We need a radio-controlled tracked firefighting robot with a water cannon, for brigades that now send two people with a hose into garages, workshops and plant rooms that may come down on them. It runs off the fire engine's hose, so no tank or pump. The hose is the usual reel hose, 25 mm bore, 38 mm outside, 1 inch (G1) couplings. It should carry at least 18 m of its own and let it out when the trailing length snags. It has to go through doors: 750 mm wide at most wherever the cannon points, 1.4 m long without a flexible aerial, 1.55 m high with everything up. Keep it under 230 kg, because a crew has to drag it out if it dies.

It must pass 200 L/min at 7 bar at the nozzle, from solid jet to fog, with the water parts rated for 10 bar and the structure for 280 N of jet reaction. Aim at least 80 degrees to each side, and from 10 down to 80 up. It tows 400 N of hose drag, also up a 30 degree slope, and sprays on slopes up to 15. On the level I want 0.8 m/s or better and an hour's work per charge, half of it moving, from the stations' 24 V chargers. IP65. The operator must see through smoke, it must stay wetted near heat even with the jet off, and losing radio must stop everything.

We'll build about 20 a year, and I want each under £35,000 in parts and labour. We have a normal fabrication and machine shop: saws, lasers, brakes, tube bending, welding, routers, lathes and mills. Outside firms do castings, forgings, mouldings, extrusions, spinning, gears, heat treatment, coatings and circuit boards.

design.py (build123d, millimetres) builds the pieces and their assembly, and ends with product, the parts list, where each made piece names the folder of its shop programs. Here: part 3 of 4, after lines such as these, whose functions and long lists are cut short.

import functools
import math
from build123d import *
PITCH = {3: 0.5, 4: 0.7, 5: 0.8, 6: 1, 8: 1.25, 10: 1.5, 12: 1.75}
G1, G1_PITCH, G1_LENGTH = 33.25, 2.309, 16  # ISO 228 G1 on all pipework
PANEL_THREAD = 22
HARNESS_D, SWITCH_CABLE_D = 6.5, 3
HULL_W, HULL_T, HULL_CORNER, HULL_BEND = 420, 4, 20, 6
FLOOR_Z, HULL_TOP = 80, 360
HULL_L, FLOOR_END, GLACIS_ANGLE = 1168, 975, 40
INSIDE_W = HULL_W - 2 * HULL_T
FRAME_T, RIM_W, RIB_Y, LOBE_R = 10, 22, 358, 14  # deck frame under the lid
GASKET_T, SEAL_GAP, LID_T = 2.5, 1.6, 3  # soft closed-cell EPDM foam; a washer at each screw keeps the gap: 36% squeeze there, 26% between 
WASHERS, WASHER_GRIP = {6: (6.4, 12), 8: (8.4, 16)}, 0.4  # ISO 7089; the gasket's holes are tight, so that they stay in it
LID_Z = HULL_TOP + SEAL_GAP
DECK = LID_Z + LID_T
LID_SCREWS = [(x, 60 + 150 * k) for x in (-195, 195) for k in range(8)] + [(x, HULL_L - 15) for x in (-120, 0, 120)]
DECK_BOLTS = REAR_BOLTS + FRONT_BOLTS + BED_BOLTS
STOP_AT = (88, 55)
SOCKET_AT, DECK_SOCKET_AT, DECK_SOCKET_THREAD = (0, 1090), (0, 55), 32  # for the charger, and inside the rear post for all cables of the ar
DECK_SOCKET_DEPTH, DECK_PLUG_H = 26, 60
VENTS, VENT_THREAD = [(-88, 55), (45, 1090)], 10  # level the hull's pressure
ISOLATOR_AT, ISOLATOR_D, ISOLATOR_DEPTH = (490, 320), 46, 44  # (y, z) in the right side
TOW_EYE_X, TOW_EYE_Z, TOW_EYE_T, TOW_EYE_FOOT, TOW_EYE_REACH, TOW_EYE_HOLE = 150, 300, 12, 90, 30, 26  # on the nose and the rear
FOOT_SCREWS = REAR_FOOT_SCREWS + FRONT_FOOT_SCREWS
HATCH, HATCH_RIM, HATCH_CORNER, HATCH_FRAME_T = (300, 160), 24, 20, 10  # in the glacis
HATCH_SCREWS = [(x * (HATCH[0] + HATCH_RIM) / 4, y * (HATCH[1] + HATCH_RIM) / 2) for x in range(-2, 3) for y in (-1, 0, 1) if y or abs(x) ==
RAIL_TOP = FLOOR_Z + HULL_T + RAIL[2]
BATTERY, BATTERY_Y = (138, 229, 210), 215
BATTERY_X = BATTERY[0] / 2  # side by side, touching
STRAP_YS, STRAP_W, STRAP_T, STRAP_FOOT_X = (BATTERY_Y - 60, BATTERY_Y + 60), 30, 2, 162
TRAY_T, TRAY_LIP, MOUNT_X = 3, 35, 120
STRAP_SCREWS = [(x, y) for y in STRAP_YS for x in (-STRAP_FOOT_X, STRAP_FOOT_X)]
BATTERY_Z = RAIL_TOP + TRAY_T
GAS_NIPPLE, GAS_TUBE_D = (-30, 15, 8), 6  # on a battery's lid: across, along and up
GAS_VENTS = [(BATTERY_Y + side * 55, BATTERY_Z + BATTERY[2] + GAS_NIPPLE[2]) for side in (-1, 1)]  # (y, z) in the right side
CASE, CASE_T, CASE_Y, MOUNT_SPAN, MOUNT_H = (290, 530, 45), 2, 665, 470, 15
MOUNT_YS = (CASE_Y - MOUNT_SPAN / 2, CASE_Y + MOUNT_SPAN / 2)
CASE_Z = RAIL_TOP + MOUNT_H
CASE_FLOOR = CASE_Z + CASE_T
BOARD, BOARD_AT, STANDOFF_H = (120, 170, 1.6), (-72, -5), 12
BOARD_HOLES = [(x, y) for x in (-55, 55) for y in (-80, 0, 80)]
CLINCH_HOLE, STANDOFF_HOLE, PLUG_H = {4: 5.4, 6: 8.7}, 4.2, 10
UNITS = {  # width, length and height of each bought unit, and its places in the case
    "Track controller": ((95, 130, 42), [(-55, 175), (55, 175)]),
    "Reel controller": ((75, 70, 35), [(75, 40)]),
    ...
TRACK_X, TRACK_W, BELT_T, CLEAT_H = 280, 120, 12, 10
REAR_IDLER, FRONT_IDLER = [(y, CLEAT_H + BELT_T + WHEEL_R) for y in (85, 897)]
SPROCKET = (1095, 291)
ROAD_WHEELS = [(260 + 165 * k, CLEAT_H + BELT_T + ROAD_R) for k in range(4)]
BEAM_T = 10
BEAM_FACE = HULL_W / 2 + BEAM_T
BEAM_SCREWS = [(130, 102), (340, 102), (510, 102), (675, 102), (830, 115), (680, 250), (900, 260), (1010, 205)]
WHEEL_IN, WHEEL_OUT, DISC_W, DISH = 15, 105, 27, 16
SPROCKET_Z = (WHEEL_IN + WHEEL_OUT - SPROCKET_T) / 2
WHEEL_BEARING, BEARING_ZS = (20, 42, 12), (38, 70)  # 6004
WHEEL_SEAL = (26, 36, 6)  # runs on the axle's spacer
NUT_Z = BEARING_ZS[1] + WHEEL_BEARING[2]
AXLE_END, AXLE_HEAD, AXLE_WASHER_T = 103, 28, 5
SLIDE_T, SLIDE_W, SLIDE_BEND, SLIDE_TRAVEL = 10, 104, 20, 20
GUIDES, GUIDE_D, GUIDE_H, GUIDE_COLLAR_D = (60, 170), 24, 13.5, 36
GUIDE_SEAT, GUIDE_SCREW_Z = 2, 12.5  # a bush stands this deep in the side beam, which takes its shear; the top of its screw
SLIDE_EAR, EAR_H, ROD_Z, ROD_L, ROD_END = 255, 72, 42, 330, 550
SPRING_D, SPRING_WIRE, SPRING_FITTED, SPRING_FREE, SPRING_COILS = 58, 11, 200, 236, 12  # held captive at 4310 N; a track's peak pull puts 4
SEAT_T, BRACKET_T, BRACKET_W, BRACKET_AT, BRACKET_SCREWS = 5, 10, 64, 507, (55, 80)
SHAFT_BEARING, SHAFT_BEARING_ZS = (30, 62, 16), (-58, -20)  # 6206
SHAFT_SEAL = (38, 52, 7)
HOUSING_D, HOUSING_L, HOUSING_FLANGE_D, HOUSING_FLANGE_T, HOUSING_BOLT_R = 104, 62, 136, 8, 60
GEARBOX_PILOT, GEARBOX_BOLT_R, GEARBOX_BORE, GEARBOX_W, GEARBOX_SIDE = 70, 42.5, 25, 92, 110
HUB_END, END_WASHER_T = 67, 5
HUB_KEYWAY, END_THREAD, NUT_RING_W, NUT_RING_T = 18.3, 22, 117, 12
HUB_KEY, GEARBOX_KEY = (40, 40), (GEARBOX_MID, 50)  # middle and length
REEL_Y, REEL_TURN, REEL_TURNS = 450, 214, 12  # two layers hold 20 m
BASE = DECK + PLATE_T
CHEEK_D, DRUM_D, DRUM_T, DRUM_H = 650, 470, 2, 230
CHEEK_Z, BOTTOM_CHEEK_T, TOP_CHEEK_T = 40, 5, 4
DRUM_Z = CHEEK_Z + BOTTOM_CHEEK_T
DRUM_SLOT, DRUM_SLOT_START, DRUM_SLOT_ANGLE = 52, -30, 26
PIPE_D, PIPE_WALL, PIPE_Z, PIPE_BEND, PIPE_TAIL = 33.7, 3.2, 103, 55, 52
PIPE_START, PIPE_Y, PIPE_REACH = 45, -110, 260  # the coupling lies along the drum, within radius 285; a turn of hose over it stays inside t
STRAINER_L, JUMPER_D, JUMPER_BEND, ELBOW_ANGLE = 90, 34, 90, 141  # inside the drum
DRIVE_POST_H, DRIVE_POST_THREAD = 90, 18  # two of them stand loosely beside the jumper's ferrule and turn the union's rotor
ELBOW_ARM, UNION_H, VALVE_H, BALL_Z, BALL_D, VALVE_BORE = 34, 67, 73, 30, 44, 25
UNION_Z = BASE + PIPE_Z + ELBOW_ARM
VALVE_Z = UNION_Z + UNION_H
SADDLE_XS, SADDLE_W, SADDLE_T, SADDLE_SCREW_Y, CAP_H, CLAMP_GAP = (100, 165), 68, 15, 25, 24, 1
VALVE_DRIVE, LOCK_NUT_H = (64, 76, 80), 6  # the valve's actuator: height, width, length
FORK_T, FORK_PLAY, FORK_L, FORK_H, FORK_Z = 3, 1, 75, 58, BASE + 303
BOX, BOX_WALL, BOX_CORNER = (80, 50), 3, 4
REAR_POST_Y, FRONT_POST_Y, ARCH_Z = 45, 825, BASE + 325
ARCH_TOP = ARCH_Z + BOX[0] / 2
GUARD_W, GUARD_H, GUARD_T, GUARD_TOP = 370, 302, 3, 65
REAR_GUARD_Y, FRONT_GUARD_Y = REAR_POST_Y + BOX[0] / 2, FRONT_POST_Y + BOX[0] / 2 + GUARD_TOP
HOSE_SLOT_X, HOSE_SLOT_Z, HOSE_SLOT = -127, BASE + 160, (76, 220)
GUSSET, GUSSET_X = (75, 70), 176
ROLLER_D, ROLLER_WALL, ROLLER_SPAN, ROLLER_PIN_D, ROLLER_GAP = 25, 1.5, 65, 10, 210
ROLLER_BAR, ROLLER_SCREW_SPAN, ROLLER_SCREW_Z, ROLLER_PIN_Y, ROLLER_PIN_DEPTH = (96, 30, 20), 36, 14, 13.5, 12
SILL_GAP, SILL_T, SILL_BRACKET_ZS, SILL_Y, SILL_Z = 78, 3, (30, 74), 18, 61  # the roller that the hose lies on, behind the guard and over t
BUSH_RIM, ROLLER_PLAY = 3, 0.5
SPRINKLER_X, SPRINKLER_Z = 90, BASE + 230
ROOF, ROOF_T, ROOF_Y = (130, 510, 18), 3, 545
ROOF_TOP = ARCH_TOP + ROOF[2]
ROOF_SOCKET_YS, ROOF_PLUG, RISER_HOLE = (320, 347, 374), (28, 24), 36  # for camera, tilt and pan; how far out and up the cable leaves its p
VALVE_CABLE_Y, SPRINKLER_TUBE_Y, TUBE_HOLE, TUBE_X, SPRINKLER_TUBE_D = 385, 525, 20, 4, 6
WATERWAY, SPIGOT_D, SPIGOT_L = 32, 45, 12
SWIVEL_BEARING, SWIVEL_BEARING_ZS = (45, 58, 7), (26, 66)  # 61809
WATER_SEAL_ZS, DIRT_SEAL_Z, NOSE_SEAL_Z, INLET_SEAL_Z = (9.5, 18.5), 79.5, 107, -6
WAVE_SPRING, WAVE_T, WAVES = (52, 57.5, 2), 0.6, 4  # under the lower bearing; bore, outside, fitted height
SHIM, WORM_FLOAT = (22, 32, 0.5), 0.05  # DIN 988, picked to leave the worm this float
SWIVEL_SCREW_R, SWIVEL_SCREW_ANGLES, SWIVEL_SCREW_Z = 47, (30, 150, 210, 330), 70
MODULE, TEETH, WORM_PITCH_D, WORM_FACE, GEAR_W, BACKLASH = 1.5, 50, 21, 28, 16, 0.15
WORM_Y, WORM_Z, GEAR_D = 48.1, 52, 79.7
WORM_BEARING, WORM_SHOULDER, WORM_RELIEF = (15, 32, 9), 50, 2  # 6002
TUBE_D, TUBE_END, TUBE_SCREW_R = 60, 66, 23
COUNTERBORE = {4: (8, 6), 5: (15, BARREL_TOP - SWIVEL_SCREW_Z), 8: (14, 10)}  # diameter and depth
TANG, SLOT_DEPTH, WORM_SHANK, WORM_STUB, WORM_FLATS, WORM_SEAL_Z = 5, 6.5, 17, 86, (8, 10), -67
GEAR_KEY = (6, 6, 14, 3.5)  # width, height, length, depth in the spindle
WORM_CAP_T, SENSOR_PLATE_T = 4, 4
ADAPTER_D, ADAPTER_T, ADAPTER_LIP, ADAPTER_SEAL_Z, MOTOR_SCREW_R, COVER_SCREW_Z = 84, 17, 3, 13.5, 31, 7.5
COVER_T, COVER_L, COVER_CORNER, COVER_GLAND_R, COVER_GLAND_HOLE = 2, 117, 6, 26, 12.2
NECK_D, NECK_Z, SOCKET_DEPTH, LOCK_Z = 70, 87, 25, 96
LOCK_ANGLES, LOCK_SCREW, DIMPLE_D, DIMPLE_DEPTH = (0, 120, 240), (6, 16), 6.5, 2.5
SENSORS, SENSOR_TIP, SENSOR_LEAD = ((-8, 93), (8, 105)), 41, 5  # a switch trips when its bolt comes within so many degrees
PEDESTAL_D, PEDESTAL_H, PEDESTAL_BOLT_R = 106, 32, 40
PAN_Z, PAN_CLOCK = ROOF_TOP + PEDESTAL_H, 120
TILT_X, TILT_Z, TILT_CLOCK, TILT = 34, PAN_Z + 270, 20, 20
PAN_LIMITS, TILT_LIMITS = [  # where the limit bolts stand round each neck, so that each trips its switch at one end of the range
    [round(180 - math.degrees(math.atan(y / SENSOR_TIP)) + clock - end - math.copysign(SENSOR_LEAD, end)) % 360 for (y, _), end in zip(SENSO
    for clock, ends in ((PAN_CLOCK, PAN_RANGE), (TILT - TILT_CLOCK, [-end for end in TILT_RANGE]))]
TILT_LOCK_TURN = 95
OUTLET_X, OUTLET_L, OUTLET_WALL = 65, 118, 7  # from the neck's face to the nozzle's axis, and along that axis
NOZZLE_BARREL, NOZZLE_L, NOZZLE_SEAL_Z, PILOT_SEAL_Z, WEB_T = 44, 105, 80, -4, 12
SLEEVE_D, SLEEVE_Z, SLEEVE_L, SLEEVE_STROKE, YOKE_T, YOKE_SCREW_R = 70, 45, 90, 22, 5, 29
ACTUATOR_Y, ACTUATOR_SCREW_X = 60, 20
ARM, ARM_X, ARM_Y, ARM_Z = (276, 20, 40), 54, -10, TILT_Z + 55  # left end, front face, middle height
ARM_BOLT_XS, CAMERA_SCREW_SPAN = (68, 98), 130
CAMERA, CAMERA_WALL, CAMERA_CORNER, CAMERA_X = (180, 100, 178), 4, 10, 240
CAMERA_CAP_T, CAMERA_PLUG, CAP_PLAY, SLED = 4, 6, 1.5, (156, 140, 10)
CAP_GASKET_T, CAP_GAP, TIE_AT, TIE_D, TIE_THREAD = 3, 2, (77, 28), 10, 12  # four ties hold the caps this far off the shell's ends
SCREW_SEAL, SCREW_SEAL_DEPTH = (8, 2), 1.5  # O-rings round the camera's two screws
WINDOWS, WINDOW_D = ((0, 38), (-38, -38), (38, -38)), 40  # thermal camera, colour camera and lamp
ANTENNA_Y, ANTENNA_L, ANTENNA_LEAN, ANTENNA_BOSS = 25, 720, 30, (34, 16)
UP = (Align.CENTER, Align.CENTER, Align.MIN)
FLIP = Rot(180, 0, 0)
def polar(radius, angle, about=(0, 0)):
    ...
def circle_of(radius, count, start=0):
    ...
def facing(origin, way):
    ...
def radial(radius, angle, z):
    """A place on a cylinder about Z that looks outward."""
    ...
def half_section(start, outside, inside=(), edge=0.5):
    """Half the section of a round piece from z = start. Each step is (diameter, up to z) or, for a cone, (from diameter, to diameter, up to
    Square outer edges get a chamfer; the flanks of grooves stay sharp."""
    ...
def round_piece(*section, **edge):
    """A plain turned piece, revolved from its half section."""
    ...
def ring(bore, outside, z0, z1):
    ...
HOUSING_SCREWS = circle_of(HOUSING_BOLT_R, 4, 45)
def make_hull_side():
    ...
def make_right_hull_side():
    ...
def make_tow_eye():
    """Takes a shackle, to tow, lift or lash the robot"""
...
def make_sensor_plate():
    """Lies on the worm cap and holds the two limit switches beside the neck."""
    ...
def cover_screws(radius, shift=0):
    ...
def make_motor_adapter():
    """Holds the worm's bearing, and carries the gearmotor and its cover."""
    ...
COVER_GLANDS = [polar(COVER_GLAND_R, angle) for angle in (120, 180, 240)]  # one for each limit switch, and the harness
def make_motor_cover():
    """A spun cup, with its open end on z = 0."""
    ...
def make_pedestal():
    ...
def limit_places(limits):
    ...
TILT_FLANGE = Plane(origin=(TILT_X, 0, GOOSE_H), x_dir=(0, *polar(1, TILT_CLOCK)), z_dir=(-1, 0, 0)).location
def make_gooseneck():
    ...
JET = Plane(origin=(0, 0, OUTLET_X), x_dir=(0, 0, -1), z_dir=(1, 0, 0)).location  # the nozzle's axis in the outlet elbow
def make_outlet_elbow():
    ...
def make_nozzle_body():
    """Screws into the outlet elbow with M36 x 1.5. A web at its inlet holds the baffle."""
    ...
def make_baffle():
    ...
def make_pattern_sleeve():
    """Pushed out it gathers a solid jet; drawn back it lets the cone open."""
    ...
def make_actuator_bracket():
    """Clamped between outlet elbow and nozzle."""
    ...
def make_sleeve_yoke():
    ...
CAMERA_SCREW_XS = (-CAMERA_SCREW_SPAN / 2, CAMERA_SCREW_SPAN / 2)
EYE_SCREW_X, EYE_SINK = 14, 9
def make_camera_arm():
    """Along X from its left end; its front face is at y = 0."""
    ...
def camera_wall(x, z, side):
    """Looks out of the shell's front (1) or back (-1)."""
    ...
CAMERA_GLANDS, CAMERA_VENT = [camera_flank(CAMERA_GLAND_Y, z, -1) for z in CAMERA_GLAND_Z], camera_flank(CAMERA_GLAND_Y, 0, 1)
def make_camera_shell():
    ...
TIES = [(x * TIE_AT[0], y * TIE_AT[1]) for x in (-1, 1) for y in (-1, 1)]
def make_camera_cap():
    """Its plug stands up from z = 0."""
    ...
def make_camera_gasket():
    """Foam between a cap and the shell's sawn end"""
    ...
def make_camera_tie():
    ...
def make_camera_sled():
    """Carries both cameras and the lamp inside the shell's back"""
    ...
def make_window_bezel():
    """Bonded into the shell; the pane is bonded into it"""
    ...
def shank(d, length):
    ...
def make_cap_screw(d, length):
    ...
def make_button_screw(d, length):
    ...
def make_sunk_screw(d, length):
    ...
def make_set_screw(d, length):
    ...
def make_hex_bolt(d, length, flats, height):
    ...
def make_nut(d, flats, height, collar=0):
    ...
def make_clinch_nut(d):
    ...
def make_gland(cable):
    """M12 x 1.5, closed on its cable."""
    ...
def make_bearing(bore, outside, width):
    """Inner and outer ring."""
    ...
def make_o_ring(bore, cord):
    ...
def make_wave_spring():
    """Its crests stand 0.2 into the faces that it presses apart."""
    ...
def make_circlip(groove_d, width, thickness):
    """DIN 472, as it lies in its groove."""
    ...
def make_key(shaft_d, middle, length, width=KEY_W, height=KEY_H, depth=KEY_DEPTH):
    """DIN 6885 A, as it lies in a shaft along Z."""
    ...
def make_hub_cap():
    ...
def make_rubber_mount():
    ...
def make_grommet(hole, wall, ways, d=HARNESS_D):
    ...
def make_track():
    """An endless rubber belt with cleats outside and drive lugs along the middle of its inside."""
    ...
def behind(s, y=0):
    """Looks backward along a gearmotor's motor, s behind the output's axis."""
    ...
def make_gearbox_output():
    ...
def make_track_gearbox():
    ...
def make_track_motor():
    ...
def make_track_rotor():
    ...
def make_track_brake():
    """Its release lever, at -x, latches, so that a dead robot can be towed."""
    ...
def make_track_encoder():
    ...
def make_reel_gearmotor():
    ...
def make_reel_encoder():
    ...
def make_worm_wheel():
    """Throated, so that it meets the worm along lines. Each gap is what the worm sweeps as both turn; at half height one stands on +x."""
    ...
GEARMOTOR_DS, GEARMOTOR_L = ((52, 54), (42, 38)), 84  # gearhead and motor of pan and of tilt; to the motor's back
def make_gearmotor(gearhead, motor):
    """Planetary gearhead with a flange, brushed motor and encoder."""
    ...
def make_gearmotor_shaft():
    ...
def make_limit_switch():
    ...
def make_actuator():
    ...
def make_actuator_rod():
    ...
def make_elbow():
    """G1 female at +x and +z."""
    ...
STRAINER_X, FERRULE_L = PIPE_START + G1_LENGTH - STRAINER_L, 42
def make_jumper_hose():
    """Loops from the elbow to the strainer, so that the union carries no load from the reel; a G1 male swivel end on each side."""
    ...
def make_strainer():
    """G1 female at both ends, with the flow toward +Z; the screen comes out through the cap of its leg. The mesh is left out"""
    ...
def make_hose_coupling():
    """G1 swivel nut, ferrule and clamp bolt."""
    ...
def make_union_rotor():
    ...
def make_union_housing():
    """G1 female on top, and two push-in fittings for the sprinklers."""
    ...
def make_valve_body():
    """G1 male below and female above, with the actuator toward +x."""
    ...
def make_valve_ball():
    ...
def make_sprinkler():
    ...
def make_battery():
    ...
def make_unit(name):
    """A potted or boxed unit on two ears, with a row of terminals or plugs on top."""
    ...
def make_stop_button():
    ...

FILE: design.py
def make_isolator():
    with BuildPart() as part:
        revolve(half_section(-HULL_T - ISOLATOR_DEPTH, [(ISOLATOR_D, -HULL_T), (PANEL_THREAD, 14), (20, 24)]), Axis.Z)
        with Locations((0, 0, 24)):
            Box(18, 8, 16, align=UP)
    return part.part


def make_charging_socket():
    return round_piece(-34, [(20, -14), (PANEL_THREAD, 0), (32, 4), (28, 20)])


def make_vent_plug():
    return round_piece(-VENT_THREAD, [(12, 0), (17, 6)])


GAS_VENT_L = 22


def make_gas_vent():
    return round_piece(-GAS_VENT_L, [(GAS_TUBE_D, -VENT_THREAD - 2), (12, 0), (17, 8)])


SOCKET_H = 14


def make_socket(thread, depth):
    """A sealed round connector with a flange; its plug screws onto the neck."""
    return round_piece(-depth, [(thread, 0), (1.25 * thread, 3), (thread, SOCKET_H)])


def make_deck_plug():
    return round_piece(4, [(DECK_SOCKET_THREAD + 6, 24), (DECK_SOCKET_THREAD, DECK_PLUG_H)], [(DECK_SOCKET_THREAD, SOCKET_H), (0, DECK_PLUG_H)])


def make_roof_plug():
    """Angled; the cable leaves toward +x."""
    with BuildPart() as part:
        revolve(half_section(4, [(21, SOCKET_H + 2), (18, ROOF_PLUG[1] + 9)]), Axis.Z)
        with Locations(radial(0, 0, ROOF_PLUG[1])):
            add(round_piece(0, [(14, ROOF_PLUG[0])]))
        Cylinder(8, SOCKET_H, align=UP, mode=Mode.SUBTRACT)
    return part.part


def make_eye(width, depth, lens):
    """A camera or lamp: a square body with two M4 in its back, and its lens."""
    with BuildPart() as part:
        Box(width, width, depth, align=UP)
        Cylinder(lens / 2, CAMERA[1] - 2 * CAMERA_WALL - SLED[2] - 3, align=UP)
        with Locations((-EYE_SCREW_X, 0), (EYE_SCREW_X, 0)):
            Hole(2, 8)
    return part.part


def make_antenna():
    """Bulkhead base, spring and swept-back whip."""
    whip = 124
    with BuildPart() as part:
        revolve(half_section(-ANTENNA_BOSS[1], [(16, 0), (30, 4), (30, 18, 20), (12, 46), (16, whip - 5), (9, whip + 10)], edge=0), Axis.Z)
        with BuildLine(Plane.YZ):
            bow = JernArc((0, whip), (0, 1), 200, ANTENNA_LEAN)
            PolarLine(bow @ 1, ANTENNA_L - whip - bow.length, direction=bow % 1)
        with BuildSketch(Plane.XY.offset(whip)):
            Circle(3)
        sweep()
    return part.part


# ---------------------------------------------------------------- places

SIDES = (-1, 1)


def hub(side, at, turn=0):
    """On the side beam's face, looking outward, with x forward and turned up by turn."""
    return Plane(origin=(side * BEAM_FACE, *at), x_dir=(0, *polar(1, turn)), z_dir=(side, 0, 0)).location


def upright(x):
    """For a flat piece drawn in (y, z)."""
    return Plane(origin=(x, 0, 0), x_dir=(0, 1, 0), z_dir=(1, 0, 0)).location


def up(place, z):
    return place * Pos(0, 0, z)


def point(place, x=0, y=0, z=0):
    return [round(v, 3) for v in (place * Pos(x, y, z)).position]


def way(place, x=0, y=0, z=1):
    return [round(v, 6) for v in (place * Pos(x, y, z)).position - place.position]


WHEELS = [hub(side, at) for side in SIDES for at in (REAR_IDLER, FRONT_IDLER, *ROAD_WHEELS)]
IDLERS = [hub(side, at) for side in SIDES for at in (REAR_IDLER, FRONT_IDLER)]
ROADS = [hub(side, at) for side in SIDES for at in ROAD_WHEELS]
STUBS = [hub(side, at) for side in SIDES for at in (FRONT_IDLER, *ROAD_WHEELS)]
TYRE_ZS = (WHEEL_IN, WHEEL_OUT - DISC_W)
SLIDES = [hub(side, REAR_IDLER, TOP_RUN) for side in SIDES]
RODS = [slide * Pos(0, 0, ROD_Z) * Rot(0, 90, 0) for slide in SLIDES]
SPRING_AT, NUT_H = SLIDE_EAR + SEAT_T, 10.8
SEAT_AT = SPRING_AT + SPRING_FITTED
ROD_NUTS = (SLIDE_EAR - SLIDE_T - 2 * NUT_H, SLIDE_EAR - SLIDE_T - NUT_H, SEAT_AT + SEAT_T, BRACKET_AT - NUT_H, BRACKET_AT + BRACKET_T)
REEL = Pos(0, REEL_Y, BASE) * Rot(0, 0, REEL_TURN)
MOUNTS = [hub(side, SPROCKET) for side in SIDES] + [Pos(0, REEL_Y, BASE) * Rot(0, 0, -90)]
SHAFTS = [hub(side, SPROCKET, SPROCKET_TURN) for side in SIDES] + [REEL]
MOTORS = [mount * behind(0) for mount in MOUNTS[:2]]
IN_CASE = Pos(0, CASE_Y, CASE_FLOOR)
BOARD_PLACE = IN_CASE * Pos(*BOARD_AT, STANDOFF_H - CASE_T)
BATTERIES = [Pos(side * BATTERY_X, BATTERY_Y, BATTERY_Z) * Rot(0, 0, 90 - 90 * side) for side in SIDES]
CASE_FEET = [(x, y) for y in MOUNT_YS for x in (-MOUNT_X, MOUNT_X)]
GUARD_Z = BASE + GUARD_H / 2
ROLLERS = [Pos(HOSE_SLOT_X + side * ROLLER_SPAN / 2, REAR_GUARD_Y + GUARD_T + ROLLER_PIN_Y, HOSE_SLOT_Z) for side in SIDES]
ROLLER_BARS = [Pos(HOSE_SLOT_X, REAR_GUARD_Y + GUARD_T, HOSE_SLOT_Z + side * ROLLER_GAP / 2) * Rot(0, 90 + 90 * side, 0) for side in SIDES]
SILL_BRACKET = Pos(HOSE_SLOT_X, REAR_GUARD_Y, BASE) * Rot(90, 0, 0)
SILL = SILL_BRACKET * Pos(0, SILL_Z, SILL_Y) * Rot(0, 90, 0)
ROLLER_SCREW_PLACES = [up(at * hole, GUARD_T + SILL_T * (at is ROLLER_BARS[0])) for at in ROLLER_BARS for hole in ROLLER_SCREWS]
SPRINKLERS = [facing((side * SPRINKLER_X, FRONT_GUARD_Y, SPRINKLER_Z), (0, 1, 0)) for side in SIDES]
SADDLES = [REEL * Plane(origin=(x, PIPE_Y, PIPE_Z), x_dir=(0, 1, 0), z_dir=(1, 0, 0)).location for x in SADDLE_XS]
STRAINER = REEL * Plane(origin=(STRAINER_X + STRAINER_L, PIPE_Y, PIPE_Z), x_dir=(0, 1, 0), z_dir=(-1, 0, 0)).location
ELBOW = up(REEL, PIPE_Z) * Rot(0, 0, ELBOW_ANGLE)
COUPLING = REEL * Plane(origin=(*PIPE_END, PIPE_Z), x_dir=(-1, 0, 0), z_dir=(0, 1, 0)).location
VALVE = Pos(0, REEL_Y, VALVE_Z)
ROOF_PLACE = Pos(0, REEL_Y, ROOF_TOP)
ROOF_SOCKETS = [Pos(0, y, ROOF_TOP) * Rot(0, 0, turn) for y, turn in zip(ROOF_SOCKET_YS, (-90, 180, 180))]
ROOF_SOCKET_DEPTH = ROOF[2] + BOX_WALL + 1
DECK_SOCKET = Pos(*DECK_SOCKET_AT, DECK)
ISOLATOR, *GAS_VENT_PLACES = [upright(HULL_W / 2) * Pos(at) for at in (ISOLATOR_AT, *GAS_VENTS)]
GOOSENECK = Pos(0, REEL_Y, PAN_Z + NECK_Z)
SWIVELS = [Pos(0, REEL_Y, PAN_Z) * Rot(0, 0, PAN_CLOCK), GOOSENECK * TILT_FLANGE]
OUTLET = up(SWIVELS[1], NECK_Z) * Rot(0, 0, TILT_CLOCK - TILT)
NOZZLE = OUTLET * up(JET, OUTLET_L) * Rot(0, 0, 180)
SPINDLE_TURNS = (-PAN_CLOCK, TILT_CLOCK - TILT + TILT_LOCK_TURN)
SPINDLES = [swivel * Rot(0, 0, turn) for swivel, turn in zip(SWIVELS, SPINDLE_TURNS)]
WORMS = [up(swivel * tube_end(1), -TUBE_END) * Rot(0, 0, TEETH * (turn - 90)) for swivel, turn in zip(SWIVELS, SPINDLE_TURNS)]
MOTOR_ENDS, CAP_ENDS = [[swivel * tube_end(side) for swivel in SWIVELS] for side in (1, -1)]
COVER_TOP = ADAPTER_LIP + COVER_L
COVER_SCREWS = [end * at for end in MOTOR_ENDS for at in cover_screws(ADAPTER_D / 2 + COVER_T)]
LOCK_TIP = SPIGOT_D / 2 - DIMPLE_DEPTH - (DIMPLE_D / 2 - 2.4) / math.tan(math.radians(59))  # where a set screw meets its dimple
LOCK_SCREWS = [spindle * radial(LOCK_TIP + LOCK_SCREW[1], angle, LOCK_Z) for spindle in SPINDLES for angle in LOCK_ANGLES]
LIMIT_BOLTS = [GOOSENECK * at for at in limit_places(PAN_LIMITS)] + [OUTLET * at for at in limit_places(TILT_LIMITS)]

SWITCHES = [end * Pos(*at, SENSOR_TIP - TUBE_END) for end in CAP_ENDS for at in SENSOR_PLACES]
CAMERA_PLACE = Pos(CAMERA_X, REEL_Y + ARM_Y + CAMERA[1] / 2, ARM_Z)
SLED_PLACE = CAMERA_PLACE * Pos(0, CAMERA_WALL - CAMERA[1] / 2, 0) * Rot(90, 0, 0)
EYES = [SLED_PLACE * Pos(x, z, -SLED[2]) * FLIP for x, z in WINDOWS]
BEZELS = [CAMERA_PLACE * camera_wall(x, z, 1) for x, z in WINDOWS]
ARM_BACK = REEL_Y + ARM_Y - ARM[1]
CAP_PLACES = [CAMERA_PLACE * turn * Pos(0, 0, -CAMERA[2] / 2 - CAP_GAP) for turn in (Location(), FLIP)]
NYLON_WASHER = (4.3, 9, 0.8)
ANTENNA = Pos(0, ANTENNA_Y, ARCH_TOP)
SQUEEZE = (SEAL_GAP - GASKET_T) / 2  # a gasket is drawn at its free thickness
FROM_BEHIND = Rot(90, 0, 0)

if __name__ == "__main__":
    nut_ring, floor_rail, strap, battery, mount = make_nut_ring(), make_floor_rail(), make_battery_strap(), make_battery(), make_rubber_mount()
    track, idler, road_wheel, idler_tyre, road_tyre = make_track(), make_idler_wheel(), make_road_wheel(), make_idler_tyre(), make_road_tyre()
    stub_axle, idler_axle, spacer, idler_spacer, bearing_spacer = make_stub_axle(), make_idler_axle(), make_axle_spacer(), make_idler_spacer(), make_bearing_spacer()
    axle_washer, slide, bracket, guide_bush, seat, spring = make_axle_washer(), make_tension_slide(), make_tension_bracket(), make_guide_bush(), make_spring_seat(), make_tension_spring()
    sprocket_hub, sprocket, sprocket_flange = make_sprocket_hub(), make_sprocket(), make_sprocket_flange()
    shaft_housing, shaft, sleeve, end_washer = make_shaft_housing(), make_drive_shaft(), make_seal_sleeve(), make_end_washer()
    gearbox, motor, rotor, brake, encoder, output = make_track_gearbox(), make_track_motor(), make_track_rotor(), make_track_brake(), make_track_encoder(), make_gearbox_output()
    gusset, roller_bar, roller_pin, roller, roller_bush, sprinkler = make_gusset(), make_roller_bar(), make_roller_pin(), make_guide_roller(), make_roller_bush(), make_sprinkler()
    housing, carrier, spindle, gear_spacer, gear, worm = make_swivel_housing(), make_seal_carrier(), make_swivel_spindle(), make_gear_spacer(), make_worm_wheel(), make_worm()
    worm_cap, sensor_plate, adapter, cover, wave_spring, tang = make_worm_cap(), make_sensor_plate(), make_motor_adapter(), make_motor_cover(), make_wave_spring(), make_gearmotor_shaft()
    camera_cap, camera_gasket, camera_tie, bezel, vent_plug = make_camera_cap(), make_camera_gasket(), make_camera_tie(), make_window_bezel(), make_vent_plug()
    tow_eye, gas_vent, saddle, pipe_cap, roof_socket, roof_plug = make_tow_eye(), make_gas_vent(), make_pipe_saddle(), make_pipe_cap(), make_socket(16, ROOF_SOCKET_DEPTH), make_roof_plug()
    limit_switch, hub_cap, controller = make_limit_switch(), make_hub_cap(), make_unit("Track controller")
    wheel_rings, shaft_rings, swivel_rings, worm_rings = [make_bearing(*size) for size in (WHEEL_BEARING, SHAFT_BEARING, SWIVEL_BEARING, WORM_BEARING)]
    cap, button, sunk, nut, o_ring, washer, gland = map(functools.cache, (make_cap_screw, make_button_screw, make_sunk_screw, make_nut, make_o_ring, ring, make_gland))
    key, circlip, hex_bolt, set_screw, clinch_nut = map(functools.cache, (make_key, make_circlip, make_hex_bolt, make_set_screw, make_clinch_nut))
    rod, pane = round_piece(-ROD_L, shank(12, ROD_L)), round_piece(1, [(WINDOW_D, 4)], edge=0.3)

    assembly = Compound(children=[
        Location() * make_hull_belly(),  # Hull belly-1
        upright(-HULL_W / 2) * make_hull_side(),  # Hull side-1
        upright(INSIDE_W / 2) * make_right_hull_side(),  # Right hull side-1
        *[up(at, -BEAM_T - HULL_T - NUT_RING_T) * nut_ring for at in MOUNTS[:2]],  # Nut ring
        *[upright(side * TOW_EYE_X) * end * tow_eye for end in (Pos(HULL_L, TOW_EYE_Z, -TOW_EYE_T / 2), Pos(0, TOW_EYE_Z, TOW_EYE_T / 2) * Rot(0, 180, 0)) for side in SIDES],  # Tow eye
        Pos(0, 0, FLOOR_Z) * make_hull_rear(),  # Hull rear-1
        Pos(0, 0, HULL_TOP - FRAME_T) * make_deck_frame(),  # Deck frame-1
        *[Pos(0, y, FLOOR_Z + HULL_T) * floor_rail for y in STRAP_YS + MOUNT_YS],  # Floor rail
        up(GLACIS, -HULL_T - HATCH_FRAME_T) * make_hatch_frame(),  # Hatch frame-1
        up(GLACIS, SQUEEZE) * make_hatch_gasket(),  # Hatch gasket-1
        *[GLACIS * Pos(at) * washer(*WASHERS[6], 0, SEAL_GAP) for at in HATCH_SCREWS],  # Hatch washer
        up(GLACIS, SEAL_GAP) * make_hatch_cover(),  # Hatch cover-1
        *[GLACIS * Pos(x, y, SEAL_GAP + LID_T) * button(6, 20) for x, y in HATCH_SCREWS],  # Hatch screw
        Pos(0, 0, HULL_TOP + SQUEEZE) * make_deck_gasket(),  # Deck gasket-1
        *[Pos(x, y, HULL_TOP) * washer(*WASHERS[6], 0, SEAL_GAP) for x, y in LID_SCREWS],  # Lid washer
        *[Pos(x, y, HULL_TOP) * washer(*WASHERS[8], 0, SEAL_GAP) for x, y in DECK_BOLTS],  # Deck washer
        Pos(0, 0, LID_Z) * make_deck_lid(),  # Deck lid-1
        *[Pos(x, y, DECK) * button(6, 14) for x, y in LID_SCREWS],  # Lid screw
        Pos(*STOP_AT, DECK) * make_stop_button(),  # Stop button-1
        ISOLATOR * make_isolator(),  # Isolator-1
        Pos(*SOCKET_AT, DECK) * make_charging_socket(),  # Charging socket-1
        *[at * nut(PANEL_THREAD, 27, 6) for at in (Pos(*STOP_AT, LID_Z - 6), Pos(*SOCKET_AT, LID_Z - 6), ISOLATOR)],  # Panel nut
        DECK_SOCKET * make_socket(DECK_SOCKET_THREAD, DECK_SOCKET_DEPTH),  # Deck socket-1
        up(DECK_SOCKET, -LID_T - 6) * nut(DECK_SOCKET_THREAD, 41, 6),  # Deck socket nut-1
        DECK_SOCKET * make_deck_plug(),  # Deck plug-1
        *[Pos(x, y, DECK) * vent_plug for x, y in VENTS],  # Deck vent
        *[at * gas_vent for at in GAS_VENT_PLACES],  # Battery vent
        *[up(at, -5) * nut(12, 15, 5) for at in [Pos(x, y, LID_Z) for x, y in VENTS] + [up(at, -HULL_T) for at in GAS_VENT_PLACES]],  # Vent nut
        *[Pos(x, y, LID_Z) * FLIP * clinch_nut(6) for x, y in FOOT_SCREWS],  # Lid nut
        *[Pos(x, y, BASE) * button(6, 12) for x, y in FOOT_SCREWS],  # Foot screw

        Pos(0, BATTERY_Y, RAIL_TOP) * make_battery_tray(),  # Battery tray-1
        *[at * battery for at in BATTERIES],  # Battery
        *[Pos(0, y, BATTERY_Z) * strap for y in STRAP_YS],  # Battery strap
        *[Pos(x, y, BATTERY_Z + STRAP_T) * button(6, 14) for x, y in STRAP_SCREWS],  # Strap screw
        *[Pos(x, y, RAIL_TOP) * mount for x, y in CASE_FEET],  # Rubber mount
        Pos(0, CASE_Y, CASE_Z) * make_electronics_case(),  # Electronics case-1
        *[Pos(x, y, CASE_FLOOR) * button(6, 8) for x, y in CASE_FEET],  # Case screw
        *[IN_CASE * Pos(x, y, -CASE_T) * FLIP * clinch_nut(4) for x, y in unit_screws()],  # Clinch nut
        *[up(BOARD_PLACE * Pos(x, y), -STANDOFF_H) * washer(3, STANDOFF_HOLE, 0, STANDOFF_H) for x, y in BOARD_HOLES],  # Standoff
        BOARD_PLACE * make_control_board(),  # Control board-1
        *[BOARD_PLACE * Pos(x, y, BOARD[2]) * button(3, 6) for x, y in BOARD_HOLES],  # Board screw
        *[IN_CASE * Pos(at) * controller for at in UNITS["Track controller"][1]],  # Track controller
        IN_CASE * Pos(UNITS["Reel controller"][1][0]) * make_unit("Reel controller"),  # Reel controller-1
        IN_CASE * Pos(UNITS["Converter"][1][0]) * make_unit("Converter"),  # Converter-1
        IN_CASE * Pos(UNITS["Video transmitter"][1][0]) * make_unit("Video transmitter"),  # Video transmitter-1
        IN_CASE * Pos(UNITS["Receiver"][1][0]) * make_unit("Receiver"),  # Receiver-1
        IN_CASE * Pos(UNITS["Contactor"][1][0]) * make_unit("Contactor"),  # Contactor-1
        IN_CASE * Pos(UNITS["Fuse holder"][1][0]) * make_unit("Fuse holder"),  # Fuse holder-1
        IN_CASE * Pos(UNITS["Inclinometer"][1][0]) * make_unit("Inclinometer"),  # Inclinometer-1
        *[IN_CASE * Pos(x, y, 3) * cap(4, 8) for x, y in unit_screws()],  # Unit screw

        upright(-HULL_W / 2) * make_left_side_beam(),  # Left side beam-1
        upright(HULL_W / 2) * make_right_side_beam(),  # Right side beam-1
        *[facing((side * INSIDE_W / 2, *at), (-side, 0, 0)) * cap(8, 12) for side in SIDES for at in BEAM_SCREWS],  # Beam screw
        *[at * stub_axle for at in STUBS],  # Stub axle
        *[at * spacer for at in STUBS],  # Axle spacer
        *[at * slide for at in SLIDES],  # Tension slide
        *[at * idler_axle for at in SLIDES],  # Idler axle
        *[at * idler_spacer for at in SLIDES],  # Idler spacer
        *[at * Pos(s, 0) * guide_bush for at in SLIDES for s in GUIDES],  # Guide bush
        *[at * Pos(s, 0, GUIDE_SCREW_Z) * sunk(8, 22) for at in SLIDES for s in GUIDES],  # Guide screw
        *[at * Pos(BRACKET_AT, 0) * bracket for at in SLIDES],  # Tension bracket
        *[at * Pos(BRACKET_AT + s, 0, BRACKET_T) * button(8, 18) for at in SLIDES for s in BRACKET_SCREWS],  # Bracket screw
        *[up(at, ROD_END) * rod for at in RODS],  # Tension rod
        *[up(at, SPRING_AT) * spring for at in RODS],  # Tension spring
        *[end * seat for at in RODS for end in (up(at, SPRING_AT) * FLIP, up(at, SEAT_AT))],  # Spring seat
        *[up(at, s) * nut(12, 18, NUT_H) for at in RODS for s in ROD_NUTS],  # Rod nut
        *[at * idler for at in IDLERS],  # Idler wheel
        *[up(at, z) * idler_tyre for at in IDLERS for z in TYRE_ZS],  # Idler tyre
        *[at * road_wheel for at in ROADS],  # Road wheel
        *[up(at, z) * road_tyre for at in ROADS for z in TYRE_ZS],  # Road tyre
        *[up(at, z) * wheel_rings[0] for at in WHEELS for z in BEARING_ZS],  # Wheel bearing inner ring
        *[up(at, z) * wheel_rings[1] for at in WHEELS for z in BEARING_ZS],  # Wheel bearing outer ring
        *[up(at, WHEEL_IN + DISH) * washer(*WHEEL_SEAL[:2], 0, WHEEL_SEAL[2]) for at in WHEELS],  # Wheel seal
        *[at * bearing_spacer for at in WHEELS],  # Bearing spacer
        *[up(at, NUT_Z) * circlip(44.5, 4.1, 1.75) for at in WHEELS],  # Wheel circlip
        *[at * axle_washer for at in WHEELS],  # Axle washer
        *[up(at, NUT_Z + AXLE_WASHER_T) * nut(12, 18, NUT_H, 3.6) for at in WHEELS],  # Axle nut
        *[at * hub_cap for at in WHEELS],  # Hub cap
        *[at * sprocket_hub for at in SHAFTS[:2]],  # Sprocket hub
        *[up(at, SPROCKET_Z) * sprocket for at in SHAFTS[:2]],  # Sprocket
        *[at * sprocket_flange for at in SHAFTS[:2]],  # Sprocket flange
        *[at * Pos(x, y, WHEEL_OUT - DISH) * button(8, 50) for at in SHAFTS[:2] for x, y in SPROCKET_SCREWS],  # Sprocket screw
        *[upright(side * TRACK_X) * track for side in SIDES],  # Track

        *[at * shaft_housing for at in MOUNTS],  # Shaft housing
        *[at * shaft for at in SHAFTS],  # Drive shaft
        *[up(at, z) * shaft_rings[0] for at in MOUNTS for z in SHAFT_BEARING_ZS],  # Shaft bearing inner ring
        *[up(at, z) * shaft_rings[1] for at in MOUNTS for z in SHAFT_BEARING_ZS],  # Shaft bearing outer ring
        *[up(at, SHAFT_BEARING_ZS[0] - 2) * circlip(65, 5.5, 2) for at in MOUNTS],  # Housing circlip
        *[at * sleeve for at in SHAFTS],  # Seal sleeve
        *[up(at, HOUSING_FLANGE_T) * washer(*SHAFT_SEAL[:2], -SHAFT_SEAL[2], 0) for at in MOUNTS],  # Lip seal
        *[at * key(SHAFT_BEARING[0], *HUB_KEY) for at in SHAFTS],  # Hub key
        *[at * key(GEARBOX_BORE, *GEARBOX_KEY) for at in SHAFTS],  # Gearbox key
        *[at * end_washer for at in SHAFTS],  # End washer
        *[up(at, HUB_END + END_WASHER_T) * hex_bolt(10, 25, 16, 6.4) for at in SHAFTS],  # End bolt
        *[at * Pos(x, y, HOUSING_FLANGE_T) * button(8, 35) for at in MOUNTS[:2] for x, y in HOUSING_SCREWS],  # Housing screw
        *[MOUNTS[2] * Pos(x, y, HOUSING_FLANGE_T) * button(8, 30) for x, y in HOUSING_SCREWS],  # Reel housing screw
        *[at * Pos(x, y, HOUSING_FLANGE_T - COUNTERBORE[8][1]) * cap(8, 75) for at in MOUNTS for x, y in circle_of(GEARBOX_BOLT_R, 4, 45)],  # Gearbox screw
        *[at * gearbox for at in MOUNTS[:2]],  # Track gearbox
        *[at * output for at in SHAFTS[:2]],  # Track output
        *[at * motor for at in MOTORS],  # Track motor
        *[at * rotor for at in MOTORS],  # Track rotor
        *[at * Rot(0, 0, 90 - 90 * side) * brake for side, at in zip(SIDES, MOTORS)],  # Track brake
        *[at * encoder for at in MOTORS],  # Track encoder
        MOUNTS[2] * make_reel_gearmotor(),  # Reel gearmotor-1
        REEL * output,  # Reel output-1
        MOUNTS[2] * make_reel_encoder(),  # Reel encoder-1

        Pos(0, 0, DECK) * make_reel_bed(),  # Reel bed-1
        Pos(0, REEL_Y, LID_Z - NUT_RING_T) * nut_ring,  # Nut ring-3
        *[Pos(x, y, BASE) * button(8, 20) for x, y in DECK_BOLTS],  # Deck bolt
        REEL * make_reel_hub(),  # Reel hub-1
        up(REEL, CHEEK_Z) * make_bottom_cheek(),  # Bottom cheek-1
        up(REEL, DRUM_Z) * Rot(0, 0, DRUM_SLOT_START) * make_drum(),  # Drum-1
        up(REEL, DRUM_Z + DRUM_H) * make_top_cheek(),  # Top cheek-1
        *[REEL * Pos(x, y, DRUM_Z) * button(8, 20) for x, y in HUB_SCREWS[2:]],  # Cheek screw
        *[REEL * Pos(x, y, DRUM_Z) * hex_bolt(8, DRIVE_POST_THREAD, 13, DRIVE_POST_H) for x, y in HUB_SCREWS[:2]],  # Drive post
        up(REEL, PIPE_Z) * make_reel_pipe(),  # Reel pipe-1
        *[at * saddle for at in SADDLES],  # Pipe saddle
        *[at * Rot(0, 0, 180) * pipe_cap for at in SADDLES],  # Pipe cap
        *[REEL * Pos(x, PIPE_Y + side * SADDLE_SCREW_Y, PIPE_Z + CAP_H) * cap(6, 35) for x in SADDLE_XS for side in SIDES],  # Clamp screw
        STRAINER * make_strainer(),  # Strainer-1
        up(REEL, PIPE_Z) * make_jumper_hose(),  # Jumper hose-1
        ELBOW * make_elbow(),  # Elbow-1
        COUPLING * make_hose_coupling(),  # Hose coupling-1
        up(REEL, UNION_Z - BASE) * make_union_rotor(),  # Union rotor-1
        Pos(0, REEL_Y, UNION_Z) * make_union_housing(),  # Union housing-1
        VALVE * make_valve_body(),  # Valve body-1
        VALVE * make_valve_ball(),  # Valve ball-1
        Pos(0, REEL_Y, RISER_Z) * make_riser(),  # Riser-1
        up(VALVE, VALVE_H) * nut(G1, 41, LOCK_NUT_H),  # Riser nut-1

        Pos(0, 0, DECK) * make_rear_foot(),  # Rear foot-1
        Pos(0, 0, DECK) * make_front_foot(),  # Front foot-1
        Pos(0, REAR_POST_Y, BASE) * Rot(0, 0, -90) * make_rear_post(),  # Rear post-1
        Pos(0, FRONT_POST_Y, BASE) * Rot(0, 0, 90) * make_front_post(),  # Front post-1
        Plane(origin=(0, REAR_POST_Y, ARCH_Z), x_dir=(0, 0, 1), z_dir=(0, 1, 0)).location * make_arch_beam(),  # Arch beam-1
        Pos(0, REAR_GUARD_Y, GUARD_Z) * Rot(0, 0, 180) * FROM_BEHIND * make_rear_guard(),  # Rear guard-1
        Pos(0, FRONT_GUARD_Y, GUARD_Z) * FROM_BEHIND * make_front_guard(),  # Front guard-1
        *[Pos(side * GUSSET_X, y, BASE) * Rot(0, 0, turn) * up(FROM_BEHIND, -GUARD_T / 2) * gusset for y, turn in ((REAR_GUARD_Y, -90), (FRONT_GUARD_Y, 90)) for side in SIDES],  # Gusset
        Pos((BOX[1] + FORK_L) / 2, REEL_Y, FORK_Z) * FLIP * make_torque_fork(),  # Torque fork-1
        Pos(0, REEL_Y, ARCH_TOP) * make_roof_pad(),  # Roof pad-1
        ROOF_PLACE * Rot(0, 180, 0) * make_roof_plate(),  # Roof plate-1
        *[at * roller_bar for at in ROLLER_BARS],  # Roller bar
        *[at * roller_pin for at in ROLLERS],  # Roller pin
        *[at * roller for at in ROLLERS],  # Guide roller
        SILL_BRACKET * make_sill_bracket(),  # Sill bracket-1
        SILL * make_sill_pin(),  # Sill pin-1
        SILL * make_sill_roller(),  # Sill roller-1
        *[up(SILL * at, SILL_T) * button(5, 12) for at in SILL_ENDS],  # Sill screw
        *[at * turn * Pos(0, 0, ROLLER_PLAY - gap / 2) * roller_bush for at, gap in zip([*ROLLERS, SILL], (ROLLER_GAP, ROLLER_GAP, SILL_GAP)) for turn in (Location(), FLIP)],  # Roller bush
        *[at * button(6, 16) for at in ROLLER_SCREW_PLACES],  # Roller screw
        *[at * sprinkler for at in SPRINKLERS],  # Sprinkler
        *[up(at, -GUARD_T - 5) * nut(16, 22, 5) for at in SPRINKLERS],  # Sprinkler nut
        *[at * roof_socket for at in ROOF_SOCKETS],  # Roof socket
        *[at * roof_plug for at in ROOF_SOCKETS],  # Roof plug
        Pos(0, VALVE_CABLE_Y, ARCH_TOP - BOX[0]) * FLIP * make_grommet(TUBE_HOLE, BOX_WALL, [(0, 0)]),  # Beam grommet-1
        Pos(0, SPRINKLER_TUBE_Y, ARCH_TOP - BOX[0]) * FLIP * make_grommet(TUBE_HOLE, BOX_WALL, [(-TUBE_X, 0), (TUBE_X, 0)], SPRINKLER_TUBE_D),  # Tube grommet-1
        ANTENNA * make_antenna_boss(),  # Antenna boss-1
        up(ANTENNA, ANTENNA_BOSS[1]) * make_antenna(),  # Antenna-1

        ROOF_PLACE * make_pedestal(),  # Pedestal-1
        *[ROOF_PLACE * Pos(x, y, PEDESTAL_H - COUNTERBORE[8][1]) * cap(8, 40) for x, y in circle_of(PEDESTAL_BOLT_R, 4, 45)],  # Pedestal screw
        SWIVELS[0] * carrier,  # Pan seal carrier-1
        SWIVELS[1] * carrier,  # Tilt seal carrier-1
        *[at * housing for at in SWIVELS],  # Swivel housing
        *[at * Pos(x, y, SWIVEL_SCREW_Z) * cap(5, 80) for at in SWIVELS for x, y in SWIVEL_SCREWS],  # Swivel screw
        *[at * spindle for at in SPINDLES],  # Swivel spindle
        *[up(at, z) * swivel_rings[0] for at in SWIVELS for z in SWIVEL_BEARING_ZS],  # Swivel bearing inner ring
        *[up(at, z) * swivel_rings[1] for at in SWIVELS for z in SWIVEL_BEARING_ZS],  # Swivel bearing outer ring
        *[up(at, SWIVEL_BEARING_ZS[0] - WAVE_SPRING[2]) * wave_spring for at in SWIVELS],  # Wave spring
        *[at * gear_spacer for at in SPINDLES],  # Gear spacer
        *[up(at, GEAR_Z) * gear for at in SPINDLES],  # Worm wheel
        *[at * key(SPIGOT_D, WORM_Z, GEAR_KEY[2], *GEAR_KEY[:2], GEAR_KEY[3]) for at in SPINDLES],  # Gear key
        *[up(at, z) * o_ring(44, 2.5) for at in SWIVELS for z in WATER_SEAL_ZS],  # Water seal
        *[up(at, z) * o_ring(41, 2.5) for at in SWIVELS for z in (INLET_SEAL_Z, DIRT_SEAL_Z)],  # Spigot seal
        *[up(at, NOSE_SEAL_Z) * o_ring(38, 2.5) for at in SWIVELS],  # Nose seal
        *[at * worm for at in WORMS],  # Worm
        *[up(at, z) * worm_rings[0] for at in WORMS for z in (-WORM_SHOULDER - WORM_BEARING[2], WORM_SHOULDER)],  # Worm bearing inner ring
        *[up(at, z) * worm_rings[1] for at in WORMS for z in (-WORM_SHOULDER - WORM_BEARING[2], WORM_SHOULDER)],  # Worm bearing outer ring
        *[up(at, WORM_SEAL_Z) * o_ring(8, 1.5) for at in WORMS],  # Worm seal
        *[up(at, BEARING_DEPTH + WORM_FLOAT) * washer(*SHIM[:2], 0, SHIM[2]) for at in CAP_ENDS],  # Worm shim
        *[at * worm_cap for at in CAP_ENDS],  # Worm cap
        *[up(at, WORM_CAP_T) * sensor_plate for at in CAP_ENDS],  # Sensor plate
        *[at * Pos(x, y, WORM_CAP_T + SENSOR_PLATE_T) * cap(4, 16) for at in CAP_ENDS for x, y in TUBE_SCREWS],  # Worm cap screw
        *[at * limit_switch for at in SWITCHES],  # Limit switch
        *[up(at, TUBE_END - SENSOR_TIP + WORM_CAP_T + SENSOR_PLATE_T) * nut(8, 13, 4) for at in SWITCHES],  # Switch nut
        *[at * adapter for at in MOTOR_ENDS],  # Motor adapter
        *[at * Pos(x, y, ADAPTER_T - COUNTERBORE[4][1]) * cap(4, 20) for at in MOTOR_ENDS for x, y in TUBE_SCREWS],  # Adapter screw
        *[up(at, ADAPTER_SEAL_Z) * o_ring(81, 2) for at in MOTOR_ENDS],  # Cover seal

        up(MOTOR_ENDS[0], ADAPTER_T) * make_gearmotor(*GEARMOTOR_DS[0]),  # Pan gearmotor-1
        up(MOTOR_ENDS[1], ADAPTER_T) * make_gearmotor(*GEARMOTOR_DS[1]),  # Tilt gearmotor-1
        up(WORMS[0], TUBE_END + ADAPTER_T) * tang,  # Pan gearmotor shaft-1
        up(WORMS[1], TUBE_END + ADAPTER_T) * tang,  # Tilt gearmotor shaft-1
        *[at * Pos(x, y, ADAPTER_T + 5) * cap(4, 12) for at in MOTOR_ENDS for x, y in circle_of(MOTOR_SCREW_R, 4)],  # Gearmotor screw
        *[up(at, ADAPTER_LIP) * cover for at in MOTOR_ENDS],  # Motor cover
        *[at * button(4, 8) for at in COVER_SCREWS],  # Cover screw
        *[at * Pos(x, y, COVER_TOP) * gland(SWITCH_CABLE_D) for at in MOTOR_ENDS for x, y in COVER_GLANDS[:2]],  # Switch gland
        *[at * Pos(*COVER_GLANDS[2], COVER_TOP) * gland(HARNESS_D) for at in MOTOR_ENDS],  # Cover gland
        *[at * Pos(x, y, COVER_TOP - COVER_T - 5) * nut(12, 15, 5) for at in MOTOR_ENDS for x, y in COVER_GLANDS],  # Gland nut
        GOOSENECK * make_gooseneck(),  # Gooseneck-1
        OUTLET * make_outlet_elbow(),  # Outlet elbow-1
        *[at * set_screw(*LOCK_SCREW) for at in LOCK_SCREWS],  # Lock screw
        *[at * cap(5, 6) for at in LIMIT_BOLTS],  # Limit bolt

        NOZZLE * make_nozzle_body(),  # Nozzle body-1
        NOZZLE * make_baffle(),  # Baffle-1
        up(NOZZLE, PILOT_SEAL_Z) * o_ring(35, 2),  # Nozzle seal-1
        up(NOZZLE, NOZZLE_SEAL_Z) * o_ring(40, 2.5),  # Sleeve seal-1
        up(NOZZLE, SLEEVE_Z) * make_pattern_sleeve(),  # Pattern sleeve-1
        up(NOZZLE, SLEEVE_Z - YOKE_T) * make_sleeve_yoke(),  # Sleeve yoke-1
        *[NOZZLE * Pos(x, y, SLEEVE_Z - YOKE_T) * FLIP * button(4, 12) for x, y in circle_of(YOKE_SCREW_R, 4, 45)],  # Yoke screw
        NOZZLE * make_actuator_bracket(),  # Actuator bracket-1
        NOZZLE * Pos(0, ACTUATOR_Y) * make_actuator(),  # Actuator-1
        NOZZLE * Pos(0, ACTUATOR_Y) * make_actuator_rod(),  # Actuator rod-1
        *[NOZZLE * Pos(side * ACTUATOR_SCREW_X, ACTUATOR_Y, YOKE_T) * cap(4, 12) for side in SIDES],  # Actuator screw
        NOZZLE * Pos(0, ACTUATOR_Y, SLEEVE_Z) * button(6, 16),  # Rod screw-1

        Pos(ARM_X, REEL_Y + ARM_Y, ARM_Z) * make_camera_arm(),  # Camera arm-1
        *[Pos(x, ARM_BACK, ARM_Z) * FROM_BEHIND * button(8, 35) for x in ARM_BOLT_XS],  # Arm bolt
        CAMERA_PLACE * make_camera_shell(),  # Camera shell-1
        *[at * camera_cap for at in CAP_PLACES],  # Camera cap
        *[up(at, (CAP_GAP - CAP_GASKET_T) / 2) * camera_gasket for at in CAP_PLACES],  # Camera gasket
        *[CAMERA_PLACE * Pos(at) * camera_tie for at in TIES],  # Camera tie
        *[at * Pos(x, y, -CAMERA_CAP_T) * FLIP * washer(*NYLON_WASHER[:2], 0, NYLON_WASHER[2]) for at in CAP_PLACES for x, y in TIES],  # Camera cap washer
        *[at * Pos(x, y, -CAMERA_CAP_T - NYLON_WASHER[2]) * FLIP * button(4, 20) for at in CAP_PLACES for x, y in TIES],  # Camera cap screw
        SLED_PLACE * make_camera_sled(),  # Camera sled-1
        *[SLED_PLACE * Pos(x, 0, -SCREW_SEAL_DEPTH / 2) * o_ring(*SCREW_SEAL) for x in CAMERA_SCREW_XS],  # Screw seal
        *[Pos(CAMERA_X + x, ARM_BACK, ARM_Z) * FROM_BEHIND * button(6, 35) for x in CAMERA_SCREW_XS],  # Camera screw
        EYES[0] * make_eye(56, 58, 34),  # Thermal camera-1
        EYES[1] * make_eye(42, 50, 28),  # Colour camera-1
        EYES[2] * make_eye(44, 60, 34),  # Lamp-1
        *[at * Pos(side * EYE_SCREW_X, 0, -SLED[2]) * FLIP * sunk(4, 16) for at in EYES for side in SIDES],  # Eye screw
        *[at * bezel for at in BEZELS],  # Window bezel
        BEZELS[0] * pane,  # Germanium pane-1
        *[at * pane for at in BEZELS[1:]],  # Glass pane
        CAMERA_PLACE * CAMERA_VENT * vent_plug,  # Camera vent-1
        *[CAMERA_PLACE * at * gland(HARNESS_D) for at in CAMERA_GLANDS],  # Camera gland
    ])

    # ------------------------------------------------------------ the product

    RED, WHITE, STEEL, BRIGHT, BLACK = "#d8141e paint", "white paint", "stainless steel", "aluminium", "#1e1e20 anodised aluminium"
    S304, S303, S316, SHAFT_STEEL = "stainless steel 304", "stainless steel 303", "stainless steel 316", "alloy steel 42CrMo4"
    A5052, A6061, A6063, A356 = "aluminium 5052-H32", "aluminium 6061-T6", "aluminium 6063-T6", "aluminium A356"

    def made(material, finish, *names, **more):
        return {name: {"folder": name.lower().replace(" ", "_"), "material": material, "finish": finish, **more} for name in names}

    def standard(size, *names, finish=STEEL, **more):
        return {name: {"bought": size, "finish": finish, **more} for name in names}

    def bought(name, what, material, finish, grams, *threads, **more):
        return {name: {"bought": what, "material": material, "finish": finish, "grams": grams, **({"threads": list(threads)} if threads else {}), **more}}

    def thread(male, d, start, end, pitch=None):
        start, end = [(0, 0, at) if isinstance(at, (int, float)) else at for at in (start, end)]
        return {"male": male, "d": d, "pitch": pitch or PITCH[d], "from": list(start), "to": list(end)}

    def g1(male, start, end):
        return thread(male, G1, start, end, G1_PITCH)

    GEARBOX_THREADS = [thread(False, 8, (x, y, -HOUSING_L), (x, y, -HOUSING_L - 18)) for x, y in circle_of(GEARBOX_BOLT_R, 4, 45)]
    EYE_THREADS = [thread(False, 4, (side * EYE_SCREW_X, 0, 0), (side * EYE_SCREW_X, 0, 8)) for side in SIDES]
    TRACK_DRIVE = "brushless motor 24 V 1 kW 3000 rpm with right-angle planetary gearbox 30:1, spring-applied brake 8 N m with hand release, and encoder"
    REEL_DRIVE = "DC motor 24 V 450 W 3000 rpm, totally enclosed, with hollow-shaft worm gearbox 80:1, slip clutch 120 N m and multi-turn encoder"
    PAN_DRIVE, TILT_DRIVE = [f"DC motor 24 V {watts} W 3000 rpm with planetary gearbox {ratio}:1 and encoder" for watts, ratio in ((90, 15), (50, 36))]
    UNION, BALL_VALVE = "rotary union G1 16 bar with two 6 mm side outlets", "ball valve DN25 G1 16 bar with fail-safe electric actuator 24 V 12 W, shut without power"
    ACTUATOR, VENT_PLUG = "linear actuator 24 V 8 W 200 N 22 mm stroke IP67", "membrane vent plug M12 x 1.5"

    pieces = {
        **made(A5052, BRIGHT, "Hull belly", "Hull side", "Right hull side", "Hull rear"),
        **made(A6061, BRIGHT, "Deck frame", "Floor rail", "Hatch frame", "Nut ring", "Tow eye", "Camera tie"),
        **made(S304, STEEL, "Battery strap", "Guide roller", "Roller pin", "Sill roller", "Sill pin"),
        **made(S303, STEEL, "Axle washer", "Bearing spacer", "Spring seat", "Seal sleeve", "End washer", "Gear spacer"),
        **made(S316, STEEL, "Reel pipe", "Riser", "Swivel spindle", "Baffle"),
        **made(SHAFT_STEEL, "zinc steel", "Stub axle", "Idler axle", "Drive shaft"),
        **made("structural steel S355", "zinc steel", "Sprocket", "Tension slide", "Tension bracket"),
        **made(SHAFT_STEEL, "blackened steel", "Worm"),
        **made("spring steel", "blackened steel", "Tension spring"),
        **made("phosphor bronze", "bronze", "Guide bush", "Roller bush"),
        **made(A5052, BRIGHT, "Deck lid", "Hatch cover", "Battery tray", "Electronics case"),
        **made(A6061, BRIGHT, "Left side beam", "Right side beam", "Idler wheel", "Road wheel", "Sprocket hub", "Sprocket flange", "Shaft housing", "Roller bar", "Camera sled", "Pipe cap"),
        **made(A6061, "grey anodised aluminium", "Axle spacer", "Idler spacer"),
        **made(A5052, RED, "Rear foot", "Front foot", "Reel bed", "Rear guard", "Front guard", "Gusset", "Roof plate", "Bottom cheek", "Top cheek", "Drum", "Sensor plate"),
        **made(A5052, RED, "Torque fork", "Sill bracket"),
        **made(A6063, RED, "Rear post", "Front post", "Arch beam"),
        **made(A6061, RED, "Roof pad", "Antenna boss", "Reel hub", "Pipe saddle", "Worm cap", "Motor adapter", "Camera arm"),
        **made(A356, RED, "Swivel housing", "Gooseneck", "Outlet elbow"),
        **made("aluminium 1050-H14", RED, "Motor cover"),
        **made(A6061, BRIGHT, "Pan seal carrier", folder="seal_carrier"),
        **made(A6061, "#d8141e anodised aluminium", "Tilt seal carrier", folder="seal_carrier"),
        **made(A6061, BLACK, "Pedestal", "Nozzle body", "Actuator bracket", "Sleeve yoke", "Window bezel"),
        **made(A6061, "#8a8272 anodised aluminium", "Pattern sleeve"),
        **made(A6063, WHITE, "Camera shell"),
        **made(A6061, WHITE, "Camera cap"),
        **made("TPU", "black rubber", "Idler tyre", "Road tyre"),
        **made("foam", "black rubber", "Deck gasket", "Hatch gasket", "Camera gasket"),
        **made("FR4", "green", "Control board"),

        **standard("ISO7380 M3x6", "Board screw"),
        **standard("ISO7380 M4x8", "Cover screw"),
        **standard("ISO7380 M4x12", "Yoke screw"),
        **standard("ISO7380 M4x20", "Camera cap screw"),
        **standard("ISO7380 M5x12", "Sill screw"),
        **standard("ISO7380 M6x8", "Case screw"),
        **standard("ISO7380 M6x12", "Foot screw"),
        **standard("ISO7380 M6x14", "Lid screw", "Strap screw"),
        **standard("ISO7380 M6x16", "Roller screw", "Rod screw"),
        **standard("ISO7380 M6x20", "Hatch screw"),
        **standard("ISO7380 M6x35", "Camera screw"),
        **standard("ISO7380 M8x18", "Bracket screw"),
        **standard("ISO7380 M8x20", "Deck bolt", "Cheek screw"),
        **standard("ISO7380 M8x30", "Reel housing screw"),
        **standard("ISO7380 M8x35", "Arm bolt", "Housing screw"),
        **standard("ISO7380 M8x50", "Sprocket screw"),
        **standard("ISO4762 M4x8", "Unit screw"),
        **standard("ISO4762 M4x12", "Gearmotor screw", "Actuator screw"),
        **standard("ISO4762 M4x16", "Worm cap screw"),
        **standard("ISO4762 M4x20", "Adapter screw"),
        **standard("ISO4762 M5x6", "Limit bolt"),
        **standard("ISO4762 M5x80", "Swivel screw"),
        **standard("ISO4762 M6x35", "Clamp screw"),
        **standard("ISO4762 M8x12", "Beam screw"),
        **standard("ISO4762 M8x40", "Pedestal screw"),
        **standard("ISO4762 M8x75", "Gearbox screw"),
        **standard("ISO10642 M4x16", "Eye screw"),
        **standard("ISO10642 M8x22", "Guide screw"),
        **standard("ISO4026 M6x16", "Lock screw"),
        **standard("ISO4017 M10x25", "End bolt"),
        **standard("ISO4032 M12", "Rod nut"),
        **standard("ISO4035 M8x1", "Switch nut"),
        **standard("ISO7040 M12", "Axle nut"),
        **standard("ISO7089 M6", "Lid washer", "Hatch washer"),
        **standard("ISO7089 M8", "Deck washer"),
        **standard(f"ROD M12x{ROD_L}", "Tension rod"),
        **standard("CLINCH M6", "Lid nut"),
        **standard("CLINCH M4", "Clinch nut"),
        **standard("STANDOFF M3x12", "Standoff"),
        **standard("NYLON M4", "Camera cap washer", finish="white plastic"),
        **standard("BEARING 6002", "Worm bearing inner ring", "Worm bearing outer ring"),
        **standard("GLAND M12", "Cover gland", "Switch gland", "Camera gland", finish="black plastic"),
        **{name: {"bought": f"ORING {size}", "material": "rubber NBR", "finish": "black rubber"} for name, size in (
            ("Water seal", "44x2.5"), ("Spigot seal", "41x2.5"), ("Worm seal", "8x1.5"))},  # these meet the worm gears' grease
        **{name: {"bought": f"ORING {size}", "material": "rubber EPDM", "finish": "black rubber"} for name, size in (
            ("Cover seal", "81x2"), ("Nozzle seal", "35x2"), ("Sleeve seal", "40x2.5"), ("Nose seal", "38x2.5"), ("Screw seal", "8x2"))},

        **bought("Wheel bearing inner ring", "stainless ball bearing 6004-2RS 20 x 42 x 12", "stainless steel 420", STEEL, 20),
        **bought("Wheel bearing outer ring", "stainless ball bearing 6004-2RS 20 x 42 x 12", "stainless steel 420", STEEL, 49),
        **bought("Shaft bearing inner ring", "ball bearing 6206-2RS 30 x 62 x 16", "bearing steel 100Cr6", "steel", 60),
        **bought("Shaft bearing outer ring", "ball bearing 6206-2RS 30 x 62 x 16", "bearing steel 100Cr6", "steel", 140),
        **bought("Swivel bearing inner ring", "stainless ball bearing 61809-2RS 45 x 58 x 7", "stainless steel 420", STEEL, 14),
        **bought("Swivel bearing outer ring", "stainless ball bearing 61809-2RS 45 x 58 x 7", "stainless steel 420", STEEL, 26),
        **bought("Wheel circlip", "circlip DIN 472 42 x 1.75", "stainless spring steel 301", STEEL, 6, flexible=True),
        **bought("Housing circlip", "circlip DIN 472 62 x 2", "spring steel", "blackened steel", 12, flexible=True),
        **bought("Lip seal", "radial shaft seal DIN 3760 38 x 52 x 7", "rubber NBR", "black rubber", 14),
        **bought("Wheel seal", "radial shaft seal DIN 3760 26 x 36 x 6 with dust lip", "rubber NBR", "black rubber", 5),
        **bought("Wave spring", "wave spring for a 58 bearing, 4 free, 200 N at 2", "stainless spring steel 301", STEEL, 3, flexible=True),
        **bought("Worm shim", "shim ring DIN 988 22 x 32 x 0.5", S304, STEEL, 2),
        **bought("Worm wheel", "throated worm wheel CuSn12Ni, module 1.5, 50 teeth, single start, right hand, bore 45 with keyway", "phosphor bronze", "bronze", 410),
